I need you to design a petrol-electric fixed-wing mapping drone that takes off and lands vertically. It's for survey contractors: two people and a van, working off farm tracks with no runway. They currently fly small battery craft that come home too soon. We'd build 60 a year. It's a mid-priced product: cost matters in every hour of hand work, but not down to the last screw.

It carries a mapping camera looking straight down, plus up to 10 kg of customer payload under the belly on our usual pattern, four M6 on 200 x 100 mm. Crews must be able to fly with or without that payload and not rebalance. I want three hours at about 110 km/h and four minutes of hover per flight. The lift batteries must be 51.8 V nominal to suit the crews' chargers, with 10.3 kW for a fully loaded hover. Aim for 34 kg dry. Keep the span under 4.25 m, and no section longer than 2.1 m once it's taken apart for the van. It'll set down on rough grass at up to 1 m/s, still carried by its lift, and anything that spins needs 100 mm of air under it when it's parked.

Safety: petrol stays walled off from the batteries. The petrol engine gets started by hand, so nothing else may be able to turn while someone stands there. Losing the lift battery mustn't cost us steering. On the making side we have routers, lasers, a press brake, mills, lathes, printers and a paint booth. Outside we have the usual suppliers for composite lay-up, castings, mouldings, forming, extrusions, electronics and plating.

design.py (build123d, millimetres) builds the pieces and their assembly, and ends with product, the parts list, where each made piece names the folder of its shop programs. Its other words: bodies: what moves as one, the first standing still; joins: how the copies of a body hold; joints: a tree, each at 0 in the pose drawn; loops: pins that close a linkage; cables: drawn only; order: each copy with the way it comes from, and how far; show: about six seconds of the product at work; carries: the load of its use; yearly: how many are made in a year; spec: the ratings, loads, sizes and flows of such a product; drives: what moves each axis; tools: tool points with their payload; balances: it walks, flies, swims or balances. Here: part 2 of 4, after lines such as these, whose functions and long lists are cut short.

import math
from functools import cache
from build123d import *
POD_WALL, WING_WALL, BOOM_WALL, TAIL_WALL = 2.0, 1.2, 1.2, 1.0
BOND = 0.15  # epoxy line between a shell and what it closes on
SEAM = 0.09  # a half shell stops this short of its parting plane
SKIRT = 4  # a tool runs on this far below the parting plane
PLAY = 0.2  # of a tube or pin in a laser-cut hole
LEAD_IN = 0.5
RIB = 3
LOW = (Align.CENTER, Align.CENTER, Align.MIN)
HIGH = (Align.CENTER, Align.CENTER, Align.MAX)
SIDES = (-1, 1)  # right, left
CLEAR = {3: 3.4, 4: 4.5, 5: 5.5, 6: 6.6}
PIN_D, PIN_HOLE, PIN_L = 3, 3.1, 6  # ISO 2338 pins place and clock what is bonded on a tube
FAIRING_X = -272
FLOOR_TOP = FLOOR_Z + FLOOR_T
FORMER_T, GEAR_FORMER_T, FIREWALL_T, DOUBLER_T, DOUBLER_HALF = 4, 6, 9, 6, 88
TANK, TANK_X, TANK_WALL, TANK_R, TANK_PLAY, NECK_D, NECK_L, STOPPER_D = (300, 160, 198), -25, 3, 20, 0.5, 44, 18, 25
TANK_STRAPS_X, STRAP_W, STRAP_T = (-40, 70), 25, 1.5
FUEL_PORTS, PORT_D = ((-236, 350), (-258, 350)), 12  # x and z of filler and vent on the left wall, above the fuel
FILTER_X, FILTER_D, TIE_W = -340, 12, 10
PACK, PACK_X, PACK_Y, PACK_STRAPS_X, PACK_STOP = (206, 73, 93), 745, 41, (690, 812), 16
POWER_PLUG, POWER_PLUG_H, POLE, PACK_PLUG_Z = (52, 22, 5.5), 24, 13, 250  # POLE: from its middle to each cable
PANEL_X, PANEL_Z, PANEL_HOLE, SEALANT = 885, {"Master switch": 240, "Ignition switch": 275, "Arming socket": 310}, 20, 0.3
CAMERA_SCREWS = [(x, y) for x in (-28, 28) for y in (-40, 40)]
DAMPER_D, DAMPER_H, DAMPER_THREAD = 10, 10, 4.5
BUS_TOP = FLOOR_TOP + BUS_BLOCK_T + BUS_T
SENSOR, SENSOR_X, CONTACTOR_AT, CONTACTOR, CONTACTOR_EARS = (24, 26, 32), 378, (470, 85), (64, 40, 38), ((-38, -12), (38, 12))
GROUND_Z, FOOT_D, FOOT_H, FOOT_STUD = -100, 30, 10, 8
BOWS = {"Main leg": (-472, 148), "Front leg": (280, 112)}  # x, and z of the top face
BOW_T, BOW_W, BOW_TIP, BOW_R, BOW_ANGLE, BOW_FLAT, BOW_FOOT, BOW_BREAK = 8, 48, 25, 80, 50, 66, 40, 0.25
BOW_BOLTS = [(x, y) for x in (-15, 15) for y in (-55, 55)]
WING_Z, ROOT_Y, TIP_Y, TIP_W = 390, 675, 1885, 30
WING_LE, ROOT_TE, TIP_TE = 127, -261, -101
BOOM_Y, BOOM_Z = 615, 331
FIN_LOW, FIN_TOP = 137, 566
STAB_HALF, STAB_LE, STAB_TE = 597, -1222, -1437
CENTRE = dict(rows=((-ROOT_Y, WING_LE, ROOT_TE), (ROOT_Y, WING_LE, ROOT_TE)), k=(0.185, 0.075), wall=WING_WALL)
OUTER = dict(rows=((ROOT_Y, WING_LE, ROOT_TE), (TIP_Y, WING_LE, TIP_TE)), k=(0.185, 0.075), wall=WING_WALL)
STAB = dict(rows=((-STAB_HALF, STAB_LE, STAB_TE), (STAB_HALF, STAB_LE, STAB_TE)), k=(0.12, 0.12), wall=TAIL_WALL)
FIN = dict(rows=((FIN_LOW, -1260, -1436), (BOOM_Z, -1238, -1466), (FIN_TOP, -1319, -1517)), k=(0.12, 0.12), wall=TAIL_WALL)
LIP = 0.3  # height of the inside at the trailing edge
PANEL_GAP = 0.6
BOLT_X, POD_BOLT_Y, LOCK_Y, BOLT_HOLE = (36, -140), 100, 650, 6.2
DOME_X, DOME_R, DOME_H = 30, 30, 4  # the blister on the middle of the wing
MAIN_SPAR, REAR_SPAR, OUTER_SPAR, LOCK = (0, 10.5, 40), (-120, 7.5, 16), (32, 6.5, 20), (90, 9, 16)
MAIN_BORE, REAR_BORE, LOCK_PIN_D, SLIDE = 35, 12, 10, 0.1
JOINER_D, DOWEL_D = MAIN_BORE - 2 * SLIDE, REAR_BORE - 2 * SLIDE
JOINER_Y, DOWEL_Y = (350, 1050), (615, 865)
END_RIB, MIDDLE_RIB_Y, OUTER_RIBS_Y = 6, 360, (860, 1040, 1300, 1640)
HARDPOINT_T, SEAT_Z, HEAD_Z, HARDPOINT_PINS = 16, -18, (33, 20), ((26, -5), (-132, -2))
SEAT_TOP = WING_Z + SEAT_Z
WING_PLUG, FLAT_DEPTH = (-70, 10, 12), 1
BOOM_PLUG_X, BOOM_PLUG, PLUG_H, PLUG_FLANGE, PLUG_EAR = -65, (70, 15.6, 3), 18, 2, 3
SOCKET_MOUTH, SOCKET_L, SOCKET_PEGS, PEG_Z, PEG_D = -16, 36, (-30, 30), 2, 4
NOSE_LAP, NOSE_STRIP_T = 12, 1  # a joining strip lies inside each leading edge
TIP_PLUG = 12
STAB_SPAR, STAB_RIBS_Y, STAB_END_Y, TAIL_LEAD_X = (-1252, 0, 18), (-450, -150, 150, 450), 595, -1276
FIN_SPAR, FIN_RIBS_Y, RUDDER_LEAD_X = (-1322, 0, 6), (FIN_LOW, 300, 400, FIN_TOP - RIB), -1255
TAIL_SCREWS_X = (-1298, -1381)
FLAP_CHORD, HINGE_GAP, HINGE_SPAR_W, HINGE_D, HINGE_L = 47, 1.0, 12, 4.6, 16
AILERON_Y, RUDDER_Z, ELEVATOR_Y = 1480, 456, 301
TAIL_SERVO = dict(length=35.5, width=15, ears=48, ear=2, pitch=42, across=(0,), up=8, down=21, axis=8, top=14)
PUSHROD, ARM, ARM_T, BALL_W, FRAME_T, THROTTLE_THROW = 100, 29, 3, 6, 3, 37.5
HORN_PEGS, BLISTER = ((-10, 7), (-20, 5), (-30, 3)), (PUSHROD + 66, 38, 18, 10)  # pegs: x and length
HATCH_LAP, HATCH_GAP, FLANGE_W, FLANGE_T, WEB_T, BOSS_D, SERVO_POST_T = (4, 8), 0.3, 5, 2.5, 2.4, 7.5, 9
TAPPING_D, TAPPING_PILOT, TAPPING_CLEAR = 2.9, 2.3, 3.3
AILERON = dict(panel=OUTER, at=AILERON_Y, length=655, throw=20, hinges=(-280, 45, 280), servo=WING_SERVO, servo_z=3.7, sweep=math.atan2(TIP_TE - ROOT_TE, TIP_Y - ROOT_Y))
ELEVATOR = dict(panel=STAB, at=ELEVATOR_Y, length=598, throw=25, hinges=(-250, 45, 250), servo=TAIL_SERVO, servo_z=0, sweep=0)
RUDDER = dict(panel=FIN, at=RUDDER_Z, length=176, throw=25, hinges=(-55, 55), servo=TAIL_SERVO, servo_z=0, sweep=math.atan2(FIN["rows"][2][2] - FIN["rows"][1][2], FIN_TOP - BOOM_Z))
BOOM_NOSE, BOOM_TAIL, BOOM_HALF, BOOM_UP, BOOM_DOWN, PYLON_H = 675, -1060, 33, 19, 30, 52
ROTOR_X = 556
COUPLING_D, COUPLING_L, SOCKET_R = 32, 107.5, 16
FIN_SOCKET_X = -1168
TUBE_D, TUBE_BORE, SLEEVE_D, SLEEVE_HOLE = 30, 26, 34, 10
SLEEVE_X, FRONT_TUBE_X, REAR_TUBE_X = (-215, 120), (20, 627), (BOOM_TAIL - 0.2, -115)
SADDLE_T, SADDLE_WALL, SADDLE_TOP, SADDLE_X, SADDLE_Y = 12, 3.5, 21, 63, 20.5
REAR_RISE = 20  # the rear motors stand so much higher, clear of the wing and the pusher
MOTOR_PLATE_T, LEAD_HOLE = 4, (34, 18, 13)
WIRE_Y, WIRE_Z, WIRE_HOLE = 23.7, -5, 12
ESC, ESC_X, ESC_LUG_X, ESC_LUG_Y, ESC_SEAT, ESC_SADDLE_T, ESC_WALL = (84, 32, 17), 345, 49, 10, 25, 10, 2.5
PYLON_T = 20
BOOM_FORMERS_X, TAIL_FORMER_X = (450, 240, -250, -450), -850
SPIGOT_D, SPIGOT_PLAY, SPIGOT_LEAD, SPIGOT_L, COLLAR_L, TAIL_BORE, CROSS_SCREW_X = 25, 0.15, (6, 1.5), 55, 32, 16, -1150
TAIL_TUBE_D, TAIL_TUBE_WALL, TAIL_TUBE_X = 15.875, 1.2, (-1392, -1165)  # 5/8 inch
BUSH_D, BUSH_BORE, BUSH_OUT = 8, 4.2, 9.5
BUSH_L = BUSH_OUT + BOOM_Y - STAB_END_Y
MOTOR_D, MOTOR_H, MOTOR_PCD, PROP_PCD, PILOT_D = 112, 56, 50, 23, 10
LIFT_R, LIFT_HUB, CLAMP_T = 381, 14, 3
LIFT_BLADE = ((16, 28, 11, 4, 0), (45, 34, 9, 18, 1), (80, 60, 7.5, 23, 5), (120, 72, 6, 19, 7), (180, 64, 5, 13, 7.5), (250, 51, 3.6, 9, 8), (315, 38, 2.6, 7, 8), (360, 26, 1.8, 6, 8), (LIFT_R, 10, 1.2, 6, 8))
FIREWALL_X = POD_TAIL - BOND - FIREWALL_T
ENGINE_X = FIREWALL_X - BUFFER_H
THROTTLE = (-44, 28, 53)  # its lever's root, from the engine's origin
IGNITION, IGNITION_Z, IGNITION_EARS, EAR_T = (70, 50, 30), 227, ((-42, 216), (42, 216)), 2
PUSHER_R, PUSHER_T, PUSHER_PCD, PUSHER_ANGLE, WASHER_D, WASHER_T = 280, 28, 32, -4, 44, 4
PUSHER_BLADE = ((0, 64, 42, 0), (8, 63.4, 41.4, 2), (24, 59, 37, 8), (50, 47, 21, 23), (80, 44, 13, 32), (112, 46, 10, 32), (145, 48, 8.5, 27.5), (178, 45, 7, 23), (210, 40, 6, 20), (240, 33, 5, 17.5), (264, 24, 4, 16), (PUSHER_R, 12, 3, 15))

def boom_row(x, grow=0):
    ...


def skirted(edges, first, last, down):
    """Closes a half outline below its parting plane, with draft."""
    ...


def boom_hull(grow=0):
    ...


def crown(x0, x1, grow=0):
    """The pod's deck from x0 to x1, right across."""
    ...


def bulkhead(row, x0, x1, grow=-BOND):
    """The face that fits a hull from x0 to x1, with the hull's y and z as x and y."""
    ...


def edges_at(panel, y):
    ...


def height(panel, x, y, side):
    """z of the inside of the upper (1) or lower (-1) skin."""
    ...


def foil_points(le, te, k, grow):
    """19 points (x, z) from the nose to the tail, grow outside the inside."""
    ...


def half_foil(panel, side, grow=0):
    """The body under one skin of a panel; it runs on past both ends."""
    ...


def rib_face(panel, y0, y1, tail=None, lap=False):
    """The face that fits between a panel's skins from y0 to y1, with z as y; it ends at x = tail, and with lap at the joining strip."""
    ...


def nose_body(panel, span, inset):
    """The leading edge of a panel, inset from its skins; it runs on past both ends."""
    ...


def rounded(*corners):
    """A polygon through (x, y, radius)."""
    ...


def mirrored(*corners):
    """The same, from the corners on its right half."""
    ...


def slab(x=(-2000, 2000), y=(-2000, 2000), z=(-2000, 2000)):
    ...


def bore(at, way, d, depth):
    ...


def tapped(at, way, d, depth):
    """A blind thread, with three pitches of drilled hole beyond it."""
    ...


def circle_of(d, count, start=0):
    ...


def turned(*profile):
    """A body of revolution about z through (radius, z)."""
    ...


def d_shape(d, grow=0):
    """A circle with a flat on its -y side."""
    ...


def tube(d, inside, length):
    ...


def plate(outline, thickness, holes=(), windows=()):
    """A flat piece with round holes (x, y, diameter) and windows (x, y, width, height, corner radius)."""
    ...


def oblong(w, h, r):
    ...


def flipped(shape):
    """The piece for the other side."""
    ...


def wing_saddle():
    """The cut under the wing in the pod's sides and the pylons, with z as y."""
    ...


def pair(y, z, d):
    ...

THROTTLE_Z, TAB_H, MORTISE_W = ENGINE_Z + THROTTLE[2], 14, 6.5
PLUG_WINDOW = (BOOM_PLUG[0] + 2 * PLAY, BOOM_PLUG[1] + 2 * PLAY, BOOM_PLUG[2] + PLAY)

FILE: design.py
def bow_slope(name):
    """Length of the straight between knee and ankle."""
    bends = (2 * BOW_R + BOW_T) * (1 - math.cos(math.radians(BOW_ANGLE)))
    return (BOWS[name][1] - GROUND_Z - FOOT_H - BOW_T - bends) / math.sin(math.radians(BOW_ANGLE))


def foot_y(name):
    a = math.radians(BOW_ANGLE)
    return BOW_FLAT + (2 * BOW_R + BOW_T) * math.sin(a) + bow_slope(name) * math.cos(a) + BOW_FOOT - FOOT_D / 2


def bow_section(width, line, end):
    """The leaf's section with its broken edges, square to an end of a line."""
    with BuildSketch(Plane(line @ end, x_dir=(1, 0, 0), z_dir=line % end)) as section:
        Rectangle(width, BOW_T)
        chamfer(section.vertices(), BOW_BREAK)
    return section.sketch.face()


def bow(name):
    """A leaf that tapers toward its feet, bent cold across the plate's grain; its top face lies on z = 0."""
    middle = BOW_R + BOW_T / 2
    with BuildLine(Plane.YZ):
        flat = Line((0, -BOW_T / 2), (BOW_FLAT, -BOW_T / 2))
        knee = JernArc(flat @ 1, flat % 1, middle, -BOW_ANGLE)
        slope = Line(knee @ 1, knee @ 1 + (knee % 1) * bow_slope(name))
        ankle = JernArc(slope @ 1, slope % 1, middle, BOW_ANGLE)
        foot = Line(ankle @ 1, ankle @ 1 + (ankle % 1) * BOW_FOOT)
    with BuildPart() as leg:
        sweep(bow_section(BOW_W, flat, 0), Wire([flat, knee]))
        loft([bow_section(BOW_W, slope, 0), bow_section(BOW_TIP, slope, 1)], ruled=True)
        sweep(bow_section(BOW_TIP, ankle, 0), Wire([ankle, foot]))
        chamfer(leg.edges().group_by(Axis.Y)[-1], BOW_BREAK)
        add(bore((0, foot_y(name), 0), (0, 0, -1), 6, BOWS[name][1] - GROUND_Z), mode=Mode.SUBTRACT)
        mirror(about=Plane.XZ)
        with Locations(*BOW_BOLTS):
            Hole(CLEAR[6] / 2)
    return leg.part


def make_main_leg():
    return bow("Main leg")


def make_front_leg():
    return bow("Front leg")


# ---------------------------------------------------------------- wing


def skin(outer, inner, room, holes=(), windows=(), notch=None):
    """A formed skin within room, with holes (x, y, diameter), windows (x, y, width, height, radius) and a notch."""
    with BuildPart() as shell:
        add(outer)
        for x, y, w, h, r in windows:
            with BuildSketch(Plane.XY.offset(-40)), Locations((x, y)):
                RectangleRounded(w, h, r)
            extrude(amount=45, mode=Mode.SUBTRACT)
        add(room, mode=Mode.INTERSECT)
        add(inner, mode=Mode.SUBTRACT)
        for x, y, d in holes:
            add(bore((x, y, -60), (0, 0, 1), d, 120), mode=Mode.SUBTRACT)
        if notch:
            with BuildSketch():
                add(notch)
            extrude(amount=60, both=True, mode=Mode.SUBTRACT)
    return shell.part


BOLTS_Y = (-BOOM_Y, -POD_BOLT_Y, POD_BOLT_Y, BOOM_Y)
CENTRE_HOLES = [(x, y, 12) for x in BOLT_X for y in BOLTS_Y] + [(LOCK[0], s * LOCK_Y, 8.5) for s in SIDES]
# Windows for the hardpoints' feet and the sockets between them
CENTRE_WINDOWS = [(x, y, w, HARDPOINT_T + 3, 3) for x, w in ((BOLT_X[0] - 10, 40), (BOLT_X[1] + 4, 28)) for y in BOLTS_Y]
CENTRE_WINDOWS += [(BOOM_PLUG_X, y, *PLUG_WINDOW) for y in BOLTS_Y]


def centre_top(grow=0):
    """The wing, the pod's deck that runs through it, and the blister."""
    with BuildPart() as top:
        add(half_foil(CENTRE, 1, grow))
        add(crown(FAIRING_X, WING_LE + WING_WALL, grow).moved(Pos(0, 0, -WING_Z)))
        with Locations((DOME_X, 0, height(CENTRE, DOME_X, 0, 1) + DOME_H - DOME_R)):
            Sphere(DOME_R + grow, arc_size1=30, align=None)
    return top.part


def make_centre_upper_skin():
    return skin(centre_top(WING_WALL), centre_top(), slab((FAIRING_X, WING_LE + WING_WALL + 0.2), (-ROOT_Y, ROOT_Y), (SEAM, 60)), CENTRE_HOLES)


def make_centre_lower_skin():
    room = slab((ROOT_TE - WING_WALL / 2, 200), (-ROOT_Y, ROOT_Y), (-SEAM, -60))
    return skin(half_foil(CENTRE, -1, WING_WALL), half_foil(CENTRE, -1), room, windows=CENTRE_WINDOWS)


OUTER_Y = ROOT_Y + PANEL_GAP
NOSE_STRIPS = {  # panel, and span between its end ribs
    "Centre": (CENTRE, (END_RIB + 1 - ROOT_Y, ROOT_Y - END_RIB - 1)),
    "Wing": (OUTER, (OUTER_Y + END_RIB + 1, TIP_Y - TIP_PLUG - 1)),
    "Stabiliser": (STAB, (END_RIB + 1 - STAB_END_Y, STAB_END_Y - END_RIB - 1)),
}


def nose_strip(panel, span):
    """Both skins lap on it."""
    with BuildPart() as joiner:
        add(nose_body(panel, span, BOND))
        add(nose_body(panel, span, BOND + NOSE_STRIP_T), mode=Mode.SUBTRACT)
        add(slab(x=(edges_at(panel, span[0])[0] - NOSE_LAP, 200), y=span), mode=Mode.INTERSECT)
    return joiner.part


def make_centre_nose_strip():
    return nose_strip(*NOSE_STRIPS["Centre"])


def make_wing_nose_strip_left():
    return nose_strip(*NOSE_STRIPS["Wing"])


def make_wing_nose_strip_right():
    return flipped(make_wing_nose_strip_left())


def seat(spar, d=None):
    return (*spar[:2], (d or spar[2]) + PLAY)


def cableway(panel, y, x0, x1):
    """The largest window between x0 and x1 that leaves a cap strip at each skin."""
    low, top = (height(panel, x0, y, side) for side in SIDES)
    return ((x0 + x1) / 2, (low + top) / 2, x1 - x0, top - low - 10, 5)


def make_centre_rib():
    """A pair of them holds two hardpoints by pins, and a socket by its pegs."""
    windows = [(BOOM_PLUG_X, 10, 46, 24, 5), cableway(CENTRE, 0, -185, -142), (55, 9, 38, 30, 10)]
    holes = [seat(MAIN_SPAR), seat(REAR_SPAR), seat(LOCK), *((*at, PIN_HOLE) for at in HARDPOINT_PINS), *((BOOM_PLUG_X + x, PEG_Z, PEG_D + PLAY) for x in SOCKET_PEGS)]
    return plate(rib_face(CENTRE, 0, RIB, lap=True), RIB, holes, windows)


def plug_rib(face, holes, window):
    """An end rib; the flat in its hole clocks the wing's plug or socket."""
    with BuildSketch() as outline:
        add(face)
        with Locations(WING_PLUG[:2]):
            add(d_shape(WING_PLUG[2], PLAY / 2), mode=Mode.SUBTRACT)
    return plate(outline.sketch, END_RIB, holes, [window])


def make_centre_end_rib():
    return plug_rib(rib_face(CENTRE, 0, END_RIB), [seat(MAIN_SPAR), seat(REAR_SPAR), seat(LOCK)], cableway(CENTRE, 0, -185, -140))


def hardpoint(spar, corners):
    n = spar is REAR_SPAR
    with BuildPart() as block:
        with BuildSketch():
            add(rounded(*corners))
            with Locations(spar[:2]):
                Circle(spar[2] / 2 + BOND, mode=Mode.SUBTRACT)
        extrude(amount=HARDPOINT_T, dir=(0, 0, 1))
        chamfer(block.edges().filter_by(GeomType.CIRCLE).filter_by(lambda e: e.is_closed), LEAD_IN)
        add([bore((BOLT_X[n], SEAT_Z, HARDPOINT_T / 2), (0, 1, 0), BOLT_HOLE, 60), bore(HARDPOINT_PINS[n], (0, 0, 1), PIN_HOLE, HARDPOINT_T)], mode=Mode.SUBTRACT)
    return block.part


def make_front_hardpoint():
    x, top = BOLT_X[0], HEAD_Z[0]
    return hardpoint(MAIN_SPAR, [(x + 8, SEAT_Z, 1), (x + 8, top, 1), (-23, top, 20), (-23, -12.5, 19), (4, -12.5, 10), (x - 10, SEAT_Z, 10)])


def make_rear_hardpoint():
    x, top = BOLT_X[1], HEAD_Z[1]
    return hardpoint(REAR_SPAR, [(x - 8, SEAT_Z, 1), (x - 8, top, 1), (-108, top, 10), (-108, 0, 8), (x + 8, SEAT_Z, 3)])


LOCK_L = ROOT_Y - BOOM_Y - HARDPOINT_T / 2


def make_lock_socket():
    """z runs from the wing's end face inward, x upward."""
    r, inside = LOCK[2] / 2, LOCK_PIN_D / 2
    with BuildPart() as socket:
        add(turned((inside + LEAD_IN, 0), (r - LEAD_IN, 0), (r, LEAD_IN), (r, LOCK_L), (inside, LOCK_L), (inside, LEAD_IN)))
        add(bore((0, 0, ROOT_Y - LOCK_Y), (1, 0, 0), CLEAR[4], 10), mode=Mode.SUBTRACT)
    return socket.part


LOCK_PIN_L, LOCK_FLANGE = 44, (16, 3)


def make_lock_pin():
    """z runs inward from the flange, which lies behind the root rib."""
    r = (LOCK_PIN_D - SLIDE) / 2
    with BuildPart() as pin:
        add(turned((0, -LOCK_FLANGE[1]), (LOCK_FLANGE[0] / 2, -LOCK_FLANGE[1]), (LOCK_FLANGE[0] / 2, 0), (r, 0), (r, LOCK_PIN_L - 1), (r - 1, LOCK_PIN_L), (0, LOCK_PIN_L)))
        add(bore((-10, 0, OUTER_Y + END_RIB - LOCK_Y), (1, 0, 0), 4, 20), mode=Mode.SUBTRACT)
    return pin.part


def wedge(flap, x, side, grow):
    """z of a skin's face at x before a hinge, from the chord plane."""
    k = flap["panel"]["k"][side < 0] / math.cos(flap["sweep"])
    return side * (k * (FLAP_CHORD + x) + 0.9 * LIP + grow * math.hypot(1, k))


def hinge_z(flap):
    return sum(wedge(flap, 0, side, 0) for side in SIDES) / 2


def hinge_place(flap, side=1):
    """A control surface's origin in its panel; side 0 is the panel's middle."""
    x = edges_at(flap["panel"], flap["at"])[1] + FLAP_CHORD / math.cos(flap["sweep"])
    return Location((x, side * flap["at"], hinge_z(flap)), (0, 0, -side * math.degrees(flap["sweep"])))


def bay(flap, place):
    """The notch in the skins in which a control surface moves."""
    half = flap["length"] / 2 + 1.5
    return rounded((HINGE_GAP, -half, 1.6), (HINGE_GAP, half, 1.6), (-60, half, 0), (-60, -half, 0)).moved(Pos(0, 0, -place.position.Z) * place)


def hatch_window(flap, place):
    return hatch_outline(flap, HATCH_LAP, HATCH_GAP).moved(Pos(0, 0, -place.position.Z) * place)


def outer_cuts(side):
    place = hinge_place(AILERON)
    return [bay(AILERON, place)] + [hatch_window(AILERON, place)] * (side < 0)


def outer_body(side, grow=0):
    """Underneath, a blister ahead of the servo's arm guards it"""
    ahead, long, high, low = BLISTER
    with BuildPart() as body:
        add(half_foil(OUTER, side, grow))
        if side < 0:
            with BuildPart(mode=Mode.PRIVATE) as blister:
                with BuildSketch():
                    Ellipse(long + grow, high + grow)
                    split(bisect_by=Plane.XZ)
                revolve(axis=Axis.X)
            add((hinge_place(AILERON) * Location((ahead, 0, -low), (90, 0, 0))) * blister.part)
    return body.part


@cache
def outer_skin(side):
    return skin(outer_body(side, WING_WALL), outer_body(side), slab(y=(OUTER_Y, TIP_Y), z=(side * SEAM, side * 60)), notch=outer_cuts(side))


def make_wing_upper_skin_left():
    return outer_skin(1)


def make_wing_lower_skin_left():
    return outer_skin(-1)


def make_wing_upper_skin_right():
    return flipped(outer_skin(1))


def make_wing_lower_skin_right():
    return flipped(outer_skin(-1))


def before_hinge_spar(flap, y0, y1):
    """x at which a rib between y0 and y1 meets the spar that carries a control surface."""
    return max(edges_at(flap["panel"], y)[1] for y in (y0, y1)) + (FLAP_CHORD + HINGE_GAP + HINGE_SPAR_W) / math.cos(flap["sweep"]) + 0.1


def make_root_rib():
    holes = [seat(MAIN_SPAR, JOINER_D), seat(REAR_SPAR, DOWEL_D), seat(OUTER_SPAR), seat(LOCK, LOCK_PIN_D)]
    return plug_rib(rib_face(OUTER, OUTER_Y, OUTER_Y + END_RIB), holes, cableway(OUTER, OUTER_Y, -185, -140))


def wing_rib(y, thickness=RIB):
    in_bay = abs(y - AILERON_Y) < AILERON["length"] / 2
    holes = [seat(OUTER_SPAR), (80, 7, 18)] + [seat(MAIN_SPAR, JOINER_D)] * (y < JOINER_Y[1]) + [seat(REAR_SPAR, DOWEL_D)] * (y < DOWEL_Y[1])
    rear = max(edges_at(OUTER, y)[1] + 85, -104)
    window = cableway(OUTER, y, rear, 10 if in_bay else -28)
    return plate(rib_face(OUTER, y, y + thickness, before_hinge_spar(AILERON, y, y + thickness) if in_bay else None, True), thickness, holes, [window])


def make_wing_rib_a():
    return wing_rib(OUTER_RIBS_Y[0])


def make_wing_rib_b():
    """It hands the outer spar's load to the end of the joiner."""
    return wing_rib(OUTER_RIBS_Y[1], END_RIB)


def make_wing_rib_c():
    return wing_rib(OUTER_RIBS_Y[2])


def make_wing_rib_d():
    return wing_rib(OUTER_RIBS_Y[3])


@cache
def make_wing_tip_left():
    """A rounded cap on a plug that is bonded into the skins; y = 0 is the skins' end."""
    wires = []
    for turn in (math.radians(a) for a in (0, 17, 34, 51, 68, 83)):
        le = WING_LE - 35 * (1 - math.cos(turn))
        te = TIP_TE + 150 * math.sin(turn) ** 1.5
        lower, upper = (foil_points(le, te, k * (0.25 + 0.75 * math.cos(turn)), WING_WALL) for k in OUTER["k"][::-1])
        p = [Vector(x, BOND + TIP_W * math.sin(turn), z) for x, z in [*upper[:0:-1], *((x, -z) for x, z in lower)]]
        wires.append(Wire([Edge.make_spline(p, parameters=list(range(len(p)))), Edge.make_line(p[-1], p[0])]))
    with BuildPart() as tip:
        add(Solid.make_loft(wires))
        with BuildSketch(Plane.XZ.offset(-BOND)):
            add(rib_face(OUTER, TIP_Y, TIP_Y))
        extrude(amount=TIP_PLUG, dir=(0, -1, 0))
        with BuildSketch(Plane.XZ.offset(TIP_PLUG)):  # spar socket and pockets
            with Locations(OUTER_SPAR[:2]):
                Circle(OUTER_SPAR[2] / 2 + PLAY)
            add(rounded((-45, -2, 2), (18, -4.5, 3), (18, 14.5, 3), (-45, 7, 2)))
            add(rounded((46, -4.5, 3), (108, -3.5, 3), (108, 11, 3), (46, 15, 3)))
        extrude(amount=TIP_PLUG + 8, dir=(0, 1, 0), mode=Mode.SUBTRACT)
    return tip.part


def make_wing_tip_right():
    return flipped(make_wing_tip_left())


# ---------------------------------------------------------------- control surfaces and linkages


def flap_section(flap):
    """Six corners (x, z) about the hinge: a wedge with a bevelled nose."""
    wall, mid, nose = flap["panel"]["wall"], hinge_z(flap), -0.6
    z = lambda x, side: wedge(flap, x, side, wall) - mid
    shoulder, tail = nose - (z(0, 1) - 1.5) * math.tan(math.radians(flap["throw"])), -FLAP_CHORD - 0.9 * wall
    return [(nose, -1.5), (nose, 1.5), (shoulder, z(shoulder, 1)), (tail, z(tail, 1)), (tail, z(tail, -1)), (shoulder, z(shoulder, -1))]


def spar_section(flap):
    front = HINGE_GAP + HINGE_SPAR_W
    return [(x, wedge(flap, x, side, -BOND) - hinge_z(flap)) for x, side in ((front, -1), (front, 1), (HINGE_GAP, 1), (HINGE_GAP, -1))]


def underside(flap, x):
    return wedge(flap, x, -1, flap["panel"]["wall"]) - hinge_z(flap)


def flap_holes(flap):
    """Start, way, diameter and depth of the holes for the hinge points and the horn's pegs."""
    return [((0, y, 0), (-1, 0, 0), HINGE_D, HINGE_L + 1) for y in flap["hinges"]] + [((x, 0, underside(flap, x) - 1), (0, 0, 1), 4.3, long + 1.5) for x, long in HORN_PEGS]


def spar_holes(ys):
    return [((0, y, 0), (1, 0, 0), HINGE_D, HINGE_SPAR_W + 4) for y in ys]


def strip(section, length, holes):
    with BuildPart() as wood:
        with BuildSketch(Plane.XZ):
            Polygon(*section, align=None)
        extrude(amount=length / 2, both=True)
        add([bore(*hole) for hole in holes], mode=Mode.SUBTRACT)
    return wood.part


STAB_HINGES = [s * ELEVATOR_Y + y for s in SIDES for y in ELEVATOR["hinges"]]
# section, length and holes of each sawn strip
STRIPS = {
    "Aileron": (flap_section(AILERON), AILERON["length"], flap_holes(AILERON)),
    "Elevator": (flap_section(ELEVATOR), ELEVATOR["length"], flap_holes(ELEVATOR)),
    "Rudder": (flap_section(RUDDER), RUDDER["length"], flap_holes(RUDDER)),
    "Aileron spar": (spar_section(AILERON), AILERON["length"] + 30, spar_holes(AILERON["hinges"])),
    "Elevator spar": (spar_section(ELEVATOR), 2 * (STAB_END_Y - END_RIB) - 2 * BOND, spar_holes(STAB_HINGES)),
    "Rudder spar": (spar_section(RUDDER), RUDDER["length"] + 16, spar_holes(RUDDER["hinges"])),
}


def make_aileron():
    return strip(*STRIPS["Aileron"])


def make_elevator():
    return strip(*STRIPS["Elevator"])


def make_rudder():
    return strip(*STRIPS["Rudder"])


def make_aileron_spar():
    return strip(*STRIPS["Aileron spar"])


def make_elevator_spar():
    return strip(*STRIPS["Elevator spar"])


def make_rudder_spar():
    return strip(*STRIPS["Rudder spar"])


def horn(flap):
    base = lambda x, up=0: (x, underside(flap, x) - 0.1 + up, 0)
    pegs = [corner for x, long in HORN_PEGS for corner in (base(x + 1.4), (x + 1.4, base(x, long)[1], 0), (x - 1.4, base(x, long)[1], 0), base(x - 1.4))]
    return plate(rounded(base(-6), *pegs, base(-36), (-3, -ARM - 4.5, 4), (5.5, -ARM - 4.5, 4), (5.5, -ARM + 3, 4)), ARM_T, [(0, -ARM, 3)])


def make_aileron_horn():
    return horn(AILERON)


def make_tail_horn():
    return horn(ELEVATOR)


def servo_middle(servo):
    return servo["axis"] - servo["length"] / 2


def ear_holes(servo):
    return [(servo_middle(servo) + s * servo["pitch"] / 2, y) for s in SIDES for y in servo["across"]]


def frame_y(servo):
    """The face on which the servo's ears lie, along the hinge."""
    return ARM_T / 2 - servo["top"]


def servo_opening(flap):
    """Middle (x, y) and half sizes of the opening that a servo on its hatch goes through."""
    servo = flap["servo"]
    y0, y1 = frame_y(servo) - servo["down"] - 2, ARM_T / 2 + 4
    return PUSHROD + servo_middle(servo), (y0 + y1) / 2, servo["ears"] / 2 + 1.6, (y1 - y0) / 2


def hatch_outline(flap, lap=(0, 0), grow=0):
    x, y, a, b = servo_opening(flap)
    return oblong(2 * (a + lap[0] + grow), 2 * (b + lap[1] + grow), 3 + grow).moved(Pos(x, y))


def skin_z(flap, x, y, side, grow):
    """z of the face that lies grow outside the inside of a skin, about the hinge."""
    z = lambda at: height(flap["panel"], *tuple((hinge_place(flap) * Pos(at, y)).position)[:2], side)
    return z(x) + side * grow * math.hypot(1, (z(x + 0.1) - z(x)) / 0.1) - hinge_z(flap)


def layer(flap, low, top):
    """What lies between two such faces (side, grow), from the hinge spar to past the servo."""
    x, y, a, b = servo_opening(flap)
    xs, wires = [HINGE_SPAR_W + (x + a) * n / 16 for n in range(17)], []
    for end in (y - b - 16, y + b + 16):
        lines = [[Vector(at, end, skin_z(flap, at, end, *face)) for at in xs] for face in (low, top)]
        splines = [Edge.make_spline(line, parameters=list(range(len(xs)))) for line in lines]
        wires.append(Wire([*splines, *(Edge.make_line(lines[0][n], lines[1][n]) for n in (0, -1))]))
    return Solid.make_loft(wires, ruled=True)


def cut_from(sheet, outline):
    with BuildPart() as piece:
        with BuildSketch():
            add(outline)
        extrude(amount=40, both=True)
        add(sheet, mode=Mode.INTERSECT)
    return piece.part


def hatch_screws(flap):
    """Flat seats (x, y, z) just proud of the skin."""
    x, y, a, b = servo_opening(flap)
    spots = [(x + i * (a - 6), y + j * (b + HATCH_LAP[1] / 2)) for i in SIDES for j in SIDES]
    return [(*spot, round(skin_z(flap, *spot, -1, flap["panel"]["wall"]) - 0.6, 1)) for spot in spots]


def servo_bay(flap):
    """A flange inside the skin, with four bosses, and two webs that join both skins and the hinge spar."""
    x, y, a, b = servo_opening(flap)
    start, webs = HINGE_GAP + HINGE_SPAR_W + 0.1, [y + s * (b + HATCH_LAP[1]) for s in SIDES]
    with BuildSketch() as walls:
        with Locations(*[((start + x + a) / 2, web) for web in webs]):
            Rectangle(x + a - start, WEB_T)
        with Locations(*[spot[:2] for spot in hatch_screws(flap)]):
            Circle(BOSS_D / 2)
    whole = hatch_outline(flap, HATCH_LAP, FLANGE_W) + walls.sketch - hatch_outline(flap)
    above_flange = hatch_outline(flap, HATCH_LAP, FLANGE_W + 1) - walls.sketch
    with BuildPart() as bay_frame:
        add(cut_from(layer(flap, (-1, -BOND), (1, -BOND)), whole))
        add(cut_from(layer(flap, (-1, -BOND - FLANGE_T), (1, 3)), above_flange), mode=Mode.SUBTRACT)
        with BuildSketch(Plane.XZ):  # ways for the lead
            with Locations((x, flap["servo_z"]), (LEAD_WAY_X, flap["servo_z"] / 2)):
                SlotOverall(26, 9)
        extrude(amount=70, both=True, mode=Mode.SUBTRACT)
        add([bore(spot, (0, 0, 1), TAPPING_PILOT, 13) for spot in hatch_screws(flap)], mode=Mode.SUBTRACT)
    return bay_frame.part


LEAD_WAY_X = 37


def servo_hatch(flap):
    """A cover flush with the skin, on whose two posts the servo is screwed."""
    servo, wall, (x, _, a, _) = flap["servo"], flap["panel"]["wall"], servo_opening(flap)
    seat_y, z = frame_y(servo), flap["servo_z"]
    with BuildPart() as hatch:
        add(cut_from(layer(flap, (-1, wall), (-1, -BOND)), hatch_outline(flap, HATCH_LAP)))
        add(cut_from(layer(flap, (-1, wall / 2), (-1, -BOND - 1.5)), hatch_outline(flap, grow=-HATCH_GAP)))
        posts = slab((x - a + 0.6, x + a - 0.6), (seat_y - SERVO_POST_T, seat_y), (-40, z + servo["width"] / 2))
        posts -= slab((x - servo["length"] / 2 - 0.3, x + servo["length"] / 2 + 0.3), z=(z - servo["width"] / 2 - 0.3, 40))
        add(posts & layer(flap, (-1, 0), (1, 0)))
        add([bore(spot, (0, 0, 1), BOSS_D - 1, 1) for spot in hatch_screws(flap)])
        add([bore(spot, (0, 0, 1), TAPPING_CLEAR, 4) for spot in hatch_screws(flap)], mode=Mode.SUBTRACT)
        add([bore((PUSHROD + i, seat_y, z + j), (0, -1, 0), TAPPING_PILOT, SERVO_POST_T) for i, j in ear_holes(servo)], mode=Mode.SUBTRACT)
        with BuildSketch(), Locations((PUSHROD, 0)):  # the arm swings in this slot
            RectangleRounded(27, ARM_T + 3, 2)
        extrude(amount=-30, mode=Mode.SUBTRACT)
    return hatch.part


def make_aileron_servo_bay_left():
    return servo_bay(AILERON)


def make_aileron_servo_bay_right():
    return flipped(servo_bay(AILERON))


def make_elevator_servo_bay():
    return servo_bay(ELEVATOR)


def make_rudder_servo_bay():
    return servo_bay(RUDDER)


def make_aileron_servo_hatch_left():
    return servo_hatch(AILERON)


def make_aileron_servo_hatch_right():
    return flipped(servo_hatch(AILERON))


def make_elevator_servo_hatch():
    return servo_hatch(ELEVATOR)


def make_rudder_servo_hatch():
    return servo_hatch(RUDDER)


def make_throttle_servo_frame():
    """Its tab is bonded into the firewall; the servo lies with its long end forward."""
    wall = FIREWALL_X - ENGINE_X - THROTTLE[0]
    top = [(wall, TAB_H / 2, 0), (wall + FIREWALL_T, TAB_H / 2, 0), (wall + FIREWALL_T, 11, 0), (PUSHROD + 37, 11, 3)]
    window = (PUSHROD - servo_middle(TAIL_SERVO), 0, TAIL_SERVO["length"] + 0.5, TAIL_SERVO["width"] + 0.5, 0.5)
    return plate(rounded(*top, *[(x, -y, r) for x, y, r in top[::-1]]), FRAME_T, [(PUSHROD - x, y, 3) for x, y in ear_holes(TAIL_SERVO)], [window])


# ---------------------------------------------------------------- booms


def boom_cuts():
    """Seen from the side, with z as y: the wing's seat, and openings for motor mounts and heat sinks."""
    near, far = SADDLE_X - SADDLE_T / 2 - 2, SADDLE_X + SADDLE_T / 2 + 2
    mount = mirrored((near, 13, 1), (near, 8, 3.2), (far, 8, 3.2), (far, 40, 0))
    sink = mirrored((ESC_LUG_X + 9, -45, 0), (ESC_LUG_X + 9, -BOOM_DOWN + 3.2, 3.2))
    return [wing_saddle().moved(Pos(0, -BOOM_Z))] + [cut.moved(Pos(s * x, 0)) for cut, x in ((mount, ROTOR_X), (sink, ESC_X)) for s in SIDES]


@cache
def make_boom_shell_left():
    with BuildPart() as shell:
        add(boom_hull(BOOM_WALL))
        add(boom_hull(), mode=Mode.SUBTRACT)
        add(slab(x=(BOOM_TAIL, 700), y=(SEAM, 50)), mode=Mode.INTERSECT)
        with BuildSketch(Plane.XZ):
            add(boom_cuts())
        extrude(amount=50, both=True, mode=Mode.SUBTRACT)
    return shell.part


def make_boom_shell_right():
    return flipped(make_boom_shell_left())


def make_boom_former():
    return plate(bulkhead(boom_row, -ROTOR_X + 100, -ROTOR_X + 100), RIB, [(0, 0, TUBE_D + PLAY), *pair(WIRE_Y, WIRE_Z, WIRE_HOLE)])

def make_boom_tail_former():
    return plate(bulkhead(boom_row, TAIL_FORMER_X, TAIL_FORMER_X + RIB), RIB, [(0, 0, TUBE_D + PLAY)])


SLEEVE_L = SLEEVE_X[1] - SLEEVE_X[0]
SLEEVE_SOCKETS = REAR_TUBE_X[1] - SLEEVE_X[0], SLEEVE_X[1] - FRONT_TUBE_X[0]
# start, way, diameter and depth: the tail lead, and the pins through pylon block, sleeve and tube
SLEEVE_HOLES = [((0, SLEEVE_D / 2, BOOM_PLUG_X - SLEEVE_X[0]), (0, -1, 0), SLEEVE_HOLE, 8), *(((SLEEVE_D / 2, 0, x - SLEEVE_X[0]), (-1, 0, 0), PIN_HOLE, 5) for x in BOLT_X)]


def make_boom_sleeve():
    """Joins the two carbon tubes under the wing, and lets the tail lead in."""
    r, seat_r, c, (rear, front) = TUBE_D / 2, TUBE_D / 2 + BOND, LEAD_IN, SLEEVE_SOCKETS
    with BuildPart() as sleeve:
        add(turned((seat_r + c, 0), (SLEEVE_D / 2, 0), (SLEEVE_D / 2, SLEEVE_L), (seat_r + c, SLEEVE_L), (seat_r, SLEEVE_L - c), (seat_r, SLEEVE_L - front), (r, SLEEVE_L - front), (r, rear), (seat_r, rear), (seat_r, c)))
        add([bore(*hole) for hole in SLEEVE_HOLES], mode=Mode.SUBTRACT)
    return sleeve.part


def saddle(d, wall, top, half, cheek, thickness, threads, pin=(0, -1, 0)):
    """A ring on a tube of diameter d, with a seat at y = top, threads (x, size, depth) in it, and a hole for its pin."""
    r = d / 2 + wall
    with BuildPart() as block:
        with BuildSketch():
            add(mirrored((r - 1.5 if half > r else r, -r, r - 2), (max(half, r), cheek, 3), (half, top, 1)))
            Circle(d / 2 + BOND, mode=Mode.SUBTRACT)
        extrude(amount=thickness, dir=(0, 0, 1))
        chamfer(block.edges().filter_by(GeomType.CIRCLE).filter_by(lambda e: e.is_closed), LEAD_IN)
        add([tapped((x, top, thickness / 2), (0, -1, 0), size, depth) for x, size, depth in threads], mode=Mode.SUBTRACT)
        add(bore((0, 0, thickness / 2), pin, PIN_HOLE, r + 1), mode=Mode.SUBTRACT)
    return block.part


PYLON_TOP = SEAT_TOP - BOOM_Z
SADDLE_THREADS, ESC_THREADS, PYLON_THREADS = [(s * SADDLE_Y, 4, 9.5) for s in SIDES], [(s * ESC_LUG_Y, 3, 7) for s in SIDES], [(0, 6, 14)]


def make_motor_saddle():
    return saddle(TUBE_D, SADDLE_WALL, SADDLE_TOP, 26, 11, SADDLE_T, SADDLE_THREADS)


def make_rear_motor_saddle():
    return saddle(TUBE_D, SADDLE_WALL, SADDLE_TOP + REAR_RISE, 26, 11, SADDLE_T, SADDLE_THREADS)


def make_controller_saddle():
    return saddle(TUBE_D, ESC_WALL, ESC_SEAT, 15, 10, ESC_SADDLE_T, ESC_THREADS)


def make_pylon_block():
    return saddle(SLEEVE_D, SADDLE_WALL, PYLON_TOP, 9, 6, PYLON_T, PYLON_THREADS, (1, 0, 0))


HOLDER_BORE = 6.5


def make_plug_holder():
    """It sits on the sleeve, located by a hollow spigot for the tail lead, and holds the plug under the wing's socket."""
    (long, wide, _), floor = PLUG_WINDOW, PYLON_TOP - PLUG_H - PLAY
    with BuildPart() as holder:
        add(slab((-long / 2 - PLUG_EAR, long / 2 + PLUG_EAR), (-wide / 2 - 2, wide / 2 + 2), (SLEEVE_D / 2 - 4, PYLON_TOP)))
        add(bore((-long, 0, 0), (1, 0, 0), SLEEVE_D + 2 * BOND, 2 * long), mode=Mode.SUBTRACT)
        add(bore((0, 0, floor), (0, 0, -1), SLEEVE_HOLE - 2 * BOND, floor - TUBE_D / 2 + 1))
        with BuildSketch(Plane.XY.offset(floor)):
            RectangleRounded(*PLUG_WINDOW)
        extrude(amount=PLUG_H + PLAY, mode=Mode.SUBTRACT)
        add([bore((0, 0, floor), (0, 0, -1), HOLDER_BORE, floor), slab((-long, long), (-wide / 2 + 0.5, wide / 2 - 0.5), (floor, PYLON_TOP - 3))], mode=Mode.SUBTRACT)
    return holder.part


MOTOR_SCREWS = circle_of(MOTOR_PCD, 4, 45)
PLATE_SCREWS = [(a * SADDLE_X, b * SADDLE_Y) for a in SIDES for b in SIDES]
LEAD_HOLES = [(a * LEAD_HOLE[0], b * LEAD_HOLE[1], LEAD_HOLE[2]) for a in SIDES for b in SIDES]
SINK_D = 9


def make_motor_plate():
    with BuildPart() as seat_plate:
        add(plate(oblong(2 * SADDLE_X + 14, 62, 7), MOTOR_PLATE_T, [(0, 0, 32), *LEAD_HOLES, *((x, y, CLEAR[4]) for x, y in PLATE_SCREWS)], [(s * (SADDLE_X - 6), 0, 16, 24, 6) for s in SIDES]))
        with Locations(*[Location((x, y, 0), (180, 0, 0)) for x, y in MOTOR_SCREWS]):
            CounterSinkHole(CLEAR[4] / 2, SINK_D / 2, counter_sink_angle=90)
    return seat_plate.part


def clamp_plate(d, thickness, pcd, count, size):
    with BuildSketch() as disc:
        Circle(d / 2)
    return plate(disc.sketch, thickness, [(0, 0, PILOT_D + PLAY), *((x, y, CLEAR[size]) for x, y in circle_of(pcd, count))])


def make_propeller_clamp():
    return clamp_plate(36, CLAMP_T, PROP_PCD, 4, 4)


COUPLING_PLUG, COUPLING_SOCKET, COUPLING_BORE, ROUND_L, ROUND_PIN = 45, SPIGOT_L + 2, 22, 22, 14
COUPLING_X, COUPLING_SEAT = REAR_TUBE_X[0] - COUPLING_L, COUPLING_SOCKET + ROUND_L
COUPLING_PIN_X = REAR_TUBE_X[0] + COUPLING_PLUG / 2
# z and diameter of the holes from below: cross screw, the socket's pin, the tube's pin
COUPLING_HOLES = ((CROSS_SCREW_X - COUPLING_X, CLEAR[4]), (COUPLING_SOCKET + ROUND_PIN, PIN_HOLE), (COUPLING_PIN_X - COUPLING_X, PIN_HOLE))


def make_tail_coupling():
    """z runs forward from its rear face; x points down."""
    r, plug, socket, c = COUPLING_D / 2, TUBE_BORE / 2 - BOND, SPIGOT_D / 2, LEAD_IN
    end, light = COUPLING_L + COUPLING_PLUG, COUPLING_BORE / 2
    with BuildPart() as coupling:
        add(turned((socket + c, 0), (r - c, 0), (r, c), (r, COUPLING_L), (plug, COUPLING_L), (plug, end - c), (plug - c, end), (light, end), (light, COUPLING_SEAT), (TAIL_BORE / 2, COUPLING_SEAT), (TAIL_BORE / 2, COUPLING_SOCKET), (socket, COUPLING_SOCKET), (socket, c)))
        add([bore((0, 0, z), (1, 0, 0), d, 20) for z, d in COUPLING_HOLES], mode=Mode.SUBTRACT)
    return coupling.part


# ---------------------------------------------------------------- tail


def make_tail_spigot():
    """z runs forward from its shoulder; x points down. Its tapered end draws the boom into line."""
    r, plug, (long, drop) = SOCKET_R - BOND, (SPIGOT_D - SPIGOT_PLAY) / 2, SPIGOT_LEAD
    with BuildPart() as spigot:
        add(turned((TAIL_BORE / 2, -COLLAR_L), (r, -COLLAR_L), (r, 0), (plug, 0), (plug, SPIGOT_L - long), (plug - drop, SPIGOT_L), (TAIL_BORE / 2, SPIGOT_L)))
        add([bore((0, 0, z), (1, 0, 0), d, 20) for z, d in ((CROSS_SCREW_X - COUPLING_X, 4), (SPIGOT_L - ROUND_PIN, PIN_HOLE))], mode=Mode.SUBTRACT)
    return spigot.part


# start, way, diameter and depth: bushes, elevator leads, fin spar, rudder lead
TAIL_TUBE_HOLES = [((-9, 0, x - TAIL_TUBE_X[0]), (1, 0, 0), d, 18) for x, d in (*((x, BUSH_D + 0.1) for x in TAIL_SCREWS_X), (TAIL_LEAD_X, 8))]
TAIL_TUBE_HOLES += [((0, 9, FIN_SPAR[0] - TAIL_TUBE_X[0]), (0, -1, 0), FIN_SPAR[2] + 0.1, 18), ((0, 9, RUDDER_LEAD_X - TAIL_TUBE_X[0]), (0, -1, 0), 7, 9)]


def make_tail_tube():
    with BuildPart() as stub:
        add(tube(TAIL_TUBE_D, TAIL_TUBE_D - 2 * TAIL_TUBE_WALL, TAIL_TUBE_X[1] - TAIL_TUBE_X[0]))
        add([bore(*hole) for hole in TAIL_TUBE_HOLES], mode=Mode.SUBTRACT)
    return stub.part


def make_tail_bush():
    r, inside = BUSH_D / 2, BUSH_BORE / 2
    return turned((inside, 0), (r, 0), (r, BUSH_L - 0.3), (r - 0.3, BUSH_L), (inside, BUSH_L))


def fin_body(side, grow=0):
    """Half a fin, with z as y, and the socket that grows out of its leading edge."""
    wires = []
    for n in range(9):
        x = FIN_SOCKET_X + 10 - 2 * grow - 21 * n
        r = SOCKET_R + grow - 7 * (max(-1205 - x, 0) / 120) ** 2
        a, b = Vector(x, BOOM_Z - r, 0), Vector(x, BOOM_Z + r, 0)
        wires.append(skirted([Edge.make_three_point_arc(a, (x, BOOM_Z, side * r), b)], a, b, Vector(0, 0, side * (grow - SKIRT + 0.5))))
    return half_foil(FIN, side, grow).fuse(Solid.make_loft(wires))


def fin_holes(side):
    return [(x, BOOM_Z, BUSH_D + 0.5) for x in TAIL_SCREWS_X] + [(TAIL_LEAD_X, BOOM_Z, 8)] * (side < 0)


def fin_cuts(side):
    place = hinge_place(RUDDER)
    return [bay(RUDDER, place)] + [hatch_window(RUDDER, place)] * (side < 0)


def fin_skin(side):
    room = slab((-1600, FIN_SOCKET_X), (FIN_LOW, FIN_TOP), (side * SEAM, side * 40))
    return skin(fin_body(side, TAIL_WALL), fin_body(side), room, fin_holes(side), notch=fin_cuts(side))


def make_fin_skin_right():
    return fin_skin(1)


def make_fin_skin_left():
    return fin_skin(-1)


RUDDER_LEAD_HOLE = (-1303, 0, 10)


def fin_rib(y):
    in_bay = abs(y - RUDDER_Z) < RUDDER["length"] / 2
    holes = [seat(FIN_SPAR)] * (y < RUDDER_Z) + [RUDDER_LEAD_HOLE] * in_bay + [(x, 0, 12) for x in (-1345, -1368)] * (FIN_LOW < y < RUDDER_Z)
    tail = before_hinge_spar(RUDDER, y, y + RIB) if in_bay else max(edges_at(FIN, y + t)[1] for t in (0, RIB)) + 10
    return plate(rib_face(FIN, y, y + RIB, tail), RIB, holes)


def make_fin_bottom_rib():
    return fin_rib(FIN_RIBS_Y[0])


def make_fin_lower_rib():
    return fin_rib(FIN_RIBS_Y[1])


def make_fin_upper_rib():
    return fin_rib(FIN_RIBS_Y[2])


def make_fin_top_rib():
    return fin_rib(FIN_RIBS_Y[3])


STAB_CUT = STAB_TE + FLAP_CHORD + HINGE_GAP


def stab_windows():
    return [hatch_window(ELEVATOR, hinge_place(ELEVATOR, s)) for s in SIDES]


def stab_skin(side):
    room = slab((STAB_CUT, -1000), (-STAB_HALF, STAB_HALF), (side * SEAM, side * 40))
    return skin(half_foil(STAB, side, TAIL_WALL), half_foil(STAB, side), room, notch=stab_windows() if side < 0 else None)


def make_stabiliser_upper_skin():
    return stab_skin(1)


def make_stabiliser_lower_skin():
    return stab_skin(-1)


def make_stabiliser_nose_strip():
    return nose_strip(*NOSE_STRIPS["Stabiliser"])


def make_stabiliser_rib():
    return plate(rib_face(STAB, 0, RIB, before_hinge_spar(ELEVATOR, 0, RIB), True), RIB, [seat(STAB_SPAR)], [(-1307, 0, 80, 12, 5)])


def make_stabiliser_end_rib():
    holes = [seat(STAB_SPAR), (TAIL_LEAD_X, 0, 9), *((x, 0, 4) for x in TAIL_SCREWS_X)]
    return plate(rib_face(STAB, 0, END_RIB, STAB_CUT), END_RIB, holes, [(-1333, 0, 54, 10, 4.5)])


# ---------------------------------------------------------------- propellers


def blade_point(chord, thick, twist, egg, turn):
    """(y, z) round a blade's section; egg 0 is an ellipse, 1 has the thick leading edge at +y."""
    a, b = chord / 2 * math.cos(turn), thick / 2 * math.sin(turn) * (1 + 0.4 * egg * math.cos(turn))
    t = math.radians(twist)
    return a * math.cos(t) - b * math.sin(t), a * math.sin(t) + b * math.cos(t)


def blade_wire(x, chord, thick, twist, egg, shift=(0, 0)):
    points = [Vector(x, y + shift[0], z + shift[1]) for y, z in (blade_point(chord, thick, twist, egg, k * math.pi / 8) for k in range(17))]
    nose, tail = points[1] - points[15], points[9] - points[7]
    crease = (points[8] - points[0]).normalized() * tail.length * 0.08 * egg
    halves = ((points[:9], nose, tail + crease), (points[8:], tail - crease, nose))
    return Wire([Edge.make_spline(p, tangents=[a / 2, b / 2], parameters=list(range(9)), scale=False) for p, a, b in halves])


@cache
def pusher_blade():
    """From the middle of the hub along x; its leading edge looks toward -y, and the air leaves toward -z."""
    return flipped(Solid.make_loft([blade_wire(r, c, t, twist, min(r / 80, 1)) for r, c, t, twist in PUSHER_BLADE]))


PUSHER_HOLES = [(0, 0, PILOT_D), *((x, y, CLEAR[5]) for x, y in circle_of(PUSHER_PCD, 6))]


def make_pusher_propeller():
    with BuildPart() as prop:
        with PolarLocations(0, 2):
            add(pusher_blade())
        add(slab(z=(-PUSHER_T / 2, PUSHER_T / 2)), mode=Mode.INTERSECT)
        add([bore((x, y, -PUSHER_T), (0, 0, 1), d, 2 * PUSHER_T) for x, y, d in PUSHER_HOLES], mode=Mode.SUBTRACT)
    return prop.part


def make_pusher_washer():
    return clamp_plate(WASHER_D, WASHER_T, PUSHER_PCD, 6, 5)


@cache
def make_lift_propeller_ccw():
    blade = Solid.make_loft([blade_wire(r, c, t, twist, 1, (-0.25 * (c - 30), LIFT_HUB / 2 + rise)) for r, c, t, twist, rise in LIFT_BLADE])
    with BuildPart() as prop:
        Cylinder(23, LIFT_HUB, align=LOW)
        with PolarLocations(0, 2):
            add(blade)
        add([bore((x, y, -1), (0, 0, 1), d, 20) for x, y, d in [(0, 0, PILOT_D), *((x, y, 4.2) for x, y in circle_of(PROP_PCD, 4))]], mode=Mode.SUBTRACT)
    return prop.part


def make_lift_propeller_cw():
    return flipped(make_lift_propeller_ccw())


# ---------------------------------------------------------------- bought parts

HEADS = {"cap": {3: (5.5, 3), 4: (7, 4), 5: (8.5, 5), 6: (10, 6)}, "button": {3: (5.7, 1.65), 4: (7.6, 2.2), 6: (10.5, 3.3)}}
KEYS = {"cap": {3: 2.5, 4: 3, 5: 4, 6: 5}, "button": {3: 2, 4: 2.5, 6: 4}, "sunk": {4: 2.5}}


def screw(kind, d, length):
    """ISO 4762 (cap), ISO 7380 (button) or ISO 10642 (sunk)."""
    r, c = d / 2, 0.1 * d
    if kind == "sunk":
        head, top = [(r, -2.48), (4.48, 0)], 0
    else:
        across_head, top = HEADS[kind][d]
        big = across_head / 2
        head = [(r, 0), (big, 0)] + ([(big, top - c), (big - c, top)] if kind == "cap" else [(big, 0.2 * top), (0.8 * big, 0.7 * top), (0.5 * big, top)])
    with BuildPart() as body:
        add(turned((0, -length), (r - c, -length), (r, c - length), *head, (0, top)))
        with BuildSketch(Plane.XY.offset(top)):
            RegularPolygon(KEYS[kind][d] / 2, 6, major_radius=False)
        extrude(amount=-0.4 * d, mode=Mode.SUBTRACT)
    return body.part


def hexagon(flats, d, high):
    with BuildPart() as nut:
        with BuildSketch():
            RegularPolygon(flats / 2, 6, major_radius=False)
            Circle(d / 2, mode=Mode.SUBTRACT)
        extrude(amount=high)
    return nut.part


def make_lock_nut():
    with BuildPart() as nut:
        add(hexagon(7, 4, 3.2))
        add(turned((2, 3.2), (3.3, 3.2), (2.8, 5), (2, 5)))
    return nut.part


def tapping_screw(length):
    return turned((0, -length), (0.3, -length), (TAPPING_D / 2, 2.3 - length), (TAPPING_D / 2, 0), (2.75, 0), (2.75, 1.4), (1.8, 2.4), (0, 2.4))


def make_wing_nut_plate():
    return turned((3, 7.7), (3, -1.3), (9.5, -1.3), (9.5, 0), (3.9, 0), (3.9, 7.7))


def make_hatch_latch():
    with BuildPart() as latch:
        add(turned((0, -10), (2, -10), (2, 0), (6, 0), (6, 5), (0, 5)))
        with BuildSketch(Plane.XY.offset(3)):
            SlotOverall(46, 13)
        extrude(amount=7)
        fillet(latch.faces().sort_by(Axis.Z)[-1].edges(), 2.5)
    return latch.part


def housing(length, width, high, radius=3):
    """The case of a bought unit, standing on z = 0."""
    with BuildPart() as case:
        with BuildSketch():
            RectangleRounded(length, width, radius)
        extrude(amount=high)
        chamfer(case.faces().sort_by(Axis.Z)[-1].edges(), min(1.5, radius / 2))
    return case.part


def finned(length, width, high):
    with BuildPart() as case:
        add(housing(length, width, high, 2))
        with Locations((0, 0, high)), GridLocations(1, 4, 1, int(width / 4) - 1):
            Box(length, 2, 4, align=HIGH, mode=Mode.SUBTRACT)
    return case.part


def make_autopilot():
    with BuildPart() as case:
        add(housing(84, 48, 14, 5))
        with Locations((0, 0, 14)):
            Box(38, 38, 10, align=LOW)  # inertial unit
            with GridLocations(62, 14, 2, 3):
                Box(5, 11, 4, align=HIGH, mode=Mode.SUBTRACT)  # keyed sockets
    return case.part


def make_camera():
    with BuildPart() as camera:
        add(housing(74, 100, 46, 6))
        add(turned((0, 0), (0, -74), (21, -74), (23, -78), (29, -78), (31, -74), (31, -8), (29, -8), (29, 0)))
        add([bore((x, y, 0), (0, 0, 1), 3, 7) for x, y in CAMERA_SCREWS], mode=Mode.SUBTRACT)
    return camera.part


def make_camera_damper():
    r, t = DAMPER_D / 2, DAMPER_THREAD
    return turned((1.5, 0), (r, 0), (r, DAMPER_H), (1.5, DAMPER_H), (1.5, DAMPER_H - t), (0, DAMPER_H - t), (0, t), (1.5, t))


def strap(half, low, top, radius, width=STRAP_W):
    with BuildPart() as band:
        with BuildSketch():
            add(mirrored((half + STRAP_T, low - STRAP_T, STRAP_T), (half + STRAP_T, top + STRAP_T, radius + STRAP_T)))
            add(mirrored((half, low, 0), (half, top, radius)), mode=Mode.SUBTRACT)
        extrude(amount=width / 2, both=True)
    return band.part


NIPPLE_L, PORT_L, FILLER_THREAD = 12, 16, 9


def make_tank_stopper():
    """z points out of the tank; feed, filler and vent pipes run through it, and its screw swells it behind the wall."""
    r = STOPPER_D / 2
    with BuildPart() as stopper:
        add(turned((0, -12), (r - 1, -12), (r + 1, -7), (r + 0.5, -TANK_WALL), (r + 0.5, 0), (r + 3, 0), (r + 3, 5), (0, 5)))
        add([bore((x, y, -20), (0, 0, 1), 4, 25 + NIPPLE_L) for x, y in circle_of(14, 3, 90)])
        add([bore((x, y, -20), (0, 0, 1), 3, 25 + NIPPLE_L) for x, y in circle_of(14, 3, 90)], mode=Mode.SUBTRACT)
    return stopper.part


CLUNK_D, CLUNK_L = 14, 22


def make_fuel_clunk():
    return turned((1.5, -6), (2, -6), (2, 0), (CLUNK_D / 2, 0), (CLUNK_D / 2, CLUNK_L), (1.5, CLUNK_L))


def fuel_port(thread_depth=0):
    """A valve in the wall, with its nipple inside."""
    r, end = (PORT_D - SLIDE) / 2, -PORT_L - NIPPLE_L
    with BuildPart() as port:
        add(turned((1.5, end), (2, end), (2, -PORT_L), (r, -PORT_L), (r, 0), (8, 0), (8, 2), (1.5, 2)))
        if thread_depth:
            add(bore((0, 0, 2), (0, 0, -1), 6, thread_depth), mode=Mode.SUBTRACT)
    return port.part


def make_filler_plug():
    return turned((0, -7), (3, -7), (3, 0), (7, 0), (7, 4), (6, 5), (0, 5))


def make_battery_pack():
    """Its keyed socket looks aft."""
    with BuildPart() as pack:
        add(housing(*PACK))
        with BuildSketch(Plane((-PACK[0] / 2, 0, PACK_PLUG_Z - FLOOR_TOP), x_dir=(0, 0, 1), z_dir=(-1, 0, 0))):
            add(plug_key(*POWER_PLUG[:2]))
        extrude(amount=-12, mode=Mode.SUBTRACT)
    return pack.part


FILTER_L = 32


def make_fuel_filter():
    r, end = FILTER_D / 2, FILTER_L / 2
    return turned((1.5, -end - NIPPLE_L), (2, -end - NIPPLE_L), (2, -end), (r, -end), (r, end), (2, end), (2, end + NIPPLE_L), (1.5, end + NIPPLE_L))


PANEL_DEPTH, KEY_D, KEY_L = 17, 12, 9


def panel_body():
    r = (PANEL_HOLE - SLIDE) / 2
    return turned((0, -PANEL_DEPTH), (r - 0.5, -PANEL_DEPTH), (r, 3 - PANEL_DEPTH), (r, 0), (11.5, 0), (11.5, 2), (0, 2))


def make_rocker_switch():
    with BuildPart() as switch:
        add(panel_body())
        with Locations(Location((0, 0, 2), (0, 12, 0))):
            Box(14, 11, 4)
    return switch.part


def make_arming_socket():
    with BuildPart() as socket:
        add(panel_body())
        add(bore((0, 0, 2), (0, 0, -1), KEY_D, KEY_L + 2), mode=Mode.SUBTRACT)
    return socket.part


def make_arming_plug():
    return turned((0, -KEY_L), (KEY_D / 2, -KEY_L), (KEY_D / 2, 0), (8.5, 0), (8.5, 11), (7, 13), (0, 13))


def eared(size, ears, d):
    """A case on a foot plate, with a screw hole in each ear."""
    with BuildPart() as case:
        add(housing(*size))
        add(plate(oblong(2 * abs(ears[0][0]) + 10, size[1], 3), EAR_T, [(x, y, d) for x, y in ears]))
    return case.part


def make_boom_socket():
    """Its mouth lies on z = 0; a peg at each end of both sides stands in a rib."""
    with BuildPart() as socket:
        with BuildSketch():
            RectangleRounded(*BOOM_PLUG)
        extrude(amount=-SOCKET_L)
        add([bore((x, -HARDPOINT_T / 2 - RIB, SOCKET_MOUTH - PEG_Z), (0, 1, 0), PEG_D, HARDPOINT_T + 2 * RIB) for x in SOCKET_PEGS])
        with BuildSketch():
            add(plug_key(*BOOM_PLUG[:2]))
        extrude(amount=-12, mode=Mode.SUBTRACT)
    return socket.part


def make_boom_plug():
    """Its flange lies on z = 0 and ends in a gasket for the socket's mouth; the tapered key finds the socket blind, and the contacts in it float."""
    long, wide, radius = BOOM_PLUG
    with BuildPart() as body:
        with BuildSketch():
            RectangleRounded(long, wide, radius)
        extrude(amount=-PLUG_H)
        with BuildSketch():
            RectangleRounded(long + 2 * PLUG_EAR, wide, radius)
        extrude(amount=PLUG_FLANGE)
        with BuildSketch(Plane.XY.offset(PLUG_FLANGE)):
            add(plug_key(long - 0.6, wide - 0.6))
        extrude(amount=11)
        chamfer(body.faces().sort_by(Axis.Z)[-1].edges(), 0.9)
    return body.part


def plug_key(length, width):
    x, y = length / 2 - 4, width / 2 - 3
    return rounded((-x, -y, 1), (x, -y, y - 1), (x, y, y - 1), (-x, y, 1))


PLUG_GRIP = 0.02


def plug(length, width, radius, high):
    with BuildPart() as body:
        add(housing(length, width, high, radius))
        with BuildSketch():
            add(plug_key(length + 2 * PLUG_GRIP, width + 2 * PLUG_GRIP))
        extrude(amount=-11)
    return body.part


def round_connector(body, pinned):
    """A flat or a pin clocks it; pinned: the z of the pin's hole."""
    d = body.bounding_box().size.X
    with BuildPart() as connector:
        add(body)
        add(bore((d / 2, 0, pinned), (-1, 0, 0), PIN_HOLE, 2) if pinned else slab(y=(-d, FLAT_DEPTH - d / 2)), mode=Mode.SUBTRACT)
    return connector.part


def round_socket(d, pinned=False):
    """Mating face on z = 0, body below it."""
    return round_connector(turned((0, -ROUND_L), (d / 2, -ROUND_L), (d / 2, 0), (d / 2 - 2, 0), (d / 2 - 2, -8), (0, -8)), -ROUND_PIN * pinned)


def round_plug(d, pinned=False):
    return round_connector(turned((0, -7), (d / 2 - 2.6, -7), (d / 2 - 2.1, -6), (d / 2 - 2.1, 0), (d / 2, 0), (d / 2, ROUND_L), (0, ROUND_L)), ROUND_PIN * pinned)


def grommet(hole, inside, length):
    """Its collar lies on z = 0."""
    r = hole / 2
    return turned((inside / 2, -length), (r - 0.4, -length), (r + 0.04, 0.6 - length), (r + 0.04, 0), (r + 1.2, 0), (r + 1.2, 1.5), (inside / 2, 1.5))


def make_current_sensor():
    with BuildPart() as sensor:
        add(housing(*SENSOR))
        add(bore((-20, 0, BUS_TOP + 6 - FLOOR_TOP), (1, 0, 0), 13, 40), mode=Mode.SUBTRACT)
    return sensor.part


def make_main_lug():
    with BuildPart() as lug:
        add(plate(oblong(16, 16, 5), 2, [(0, 0, 5.3)]))
        with Locations((8, 0, 0)):
            Box(8, 10, 2, align=LOW)
        add(bore((11, 0, 6), (1, 0, 0), 11.6, 20))
    return lug.part


def make_branch_lug():
    with BuildPart() as lug:
        add(plate(rounded((-6, -6, 4), (15, -6, 4), (15, 6, 4), (-6, 6, 4)), 2, [(0, 0, 5.3)]))
        add(bore((10, 0, 2), (0, 0, 1), 8.5, 18))
    return lug.part


def make_antenna():
    return turned((0, -12), (3, -12), (3, 0), (5, 0), (5, 6), (4.2, 8), (3.6, 70), (2.2, 76), (1.8, 116), (0, 117))
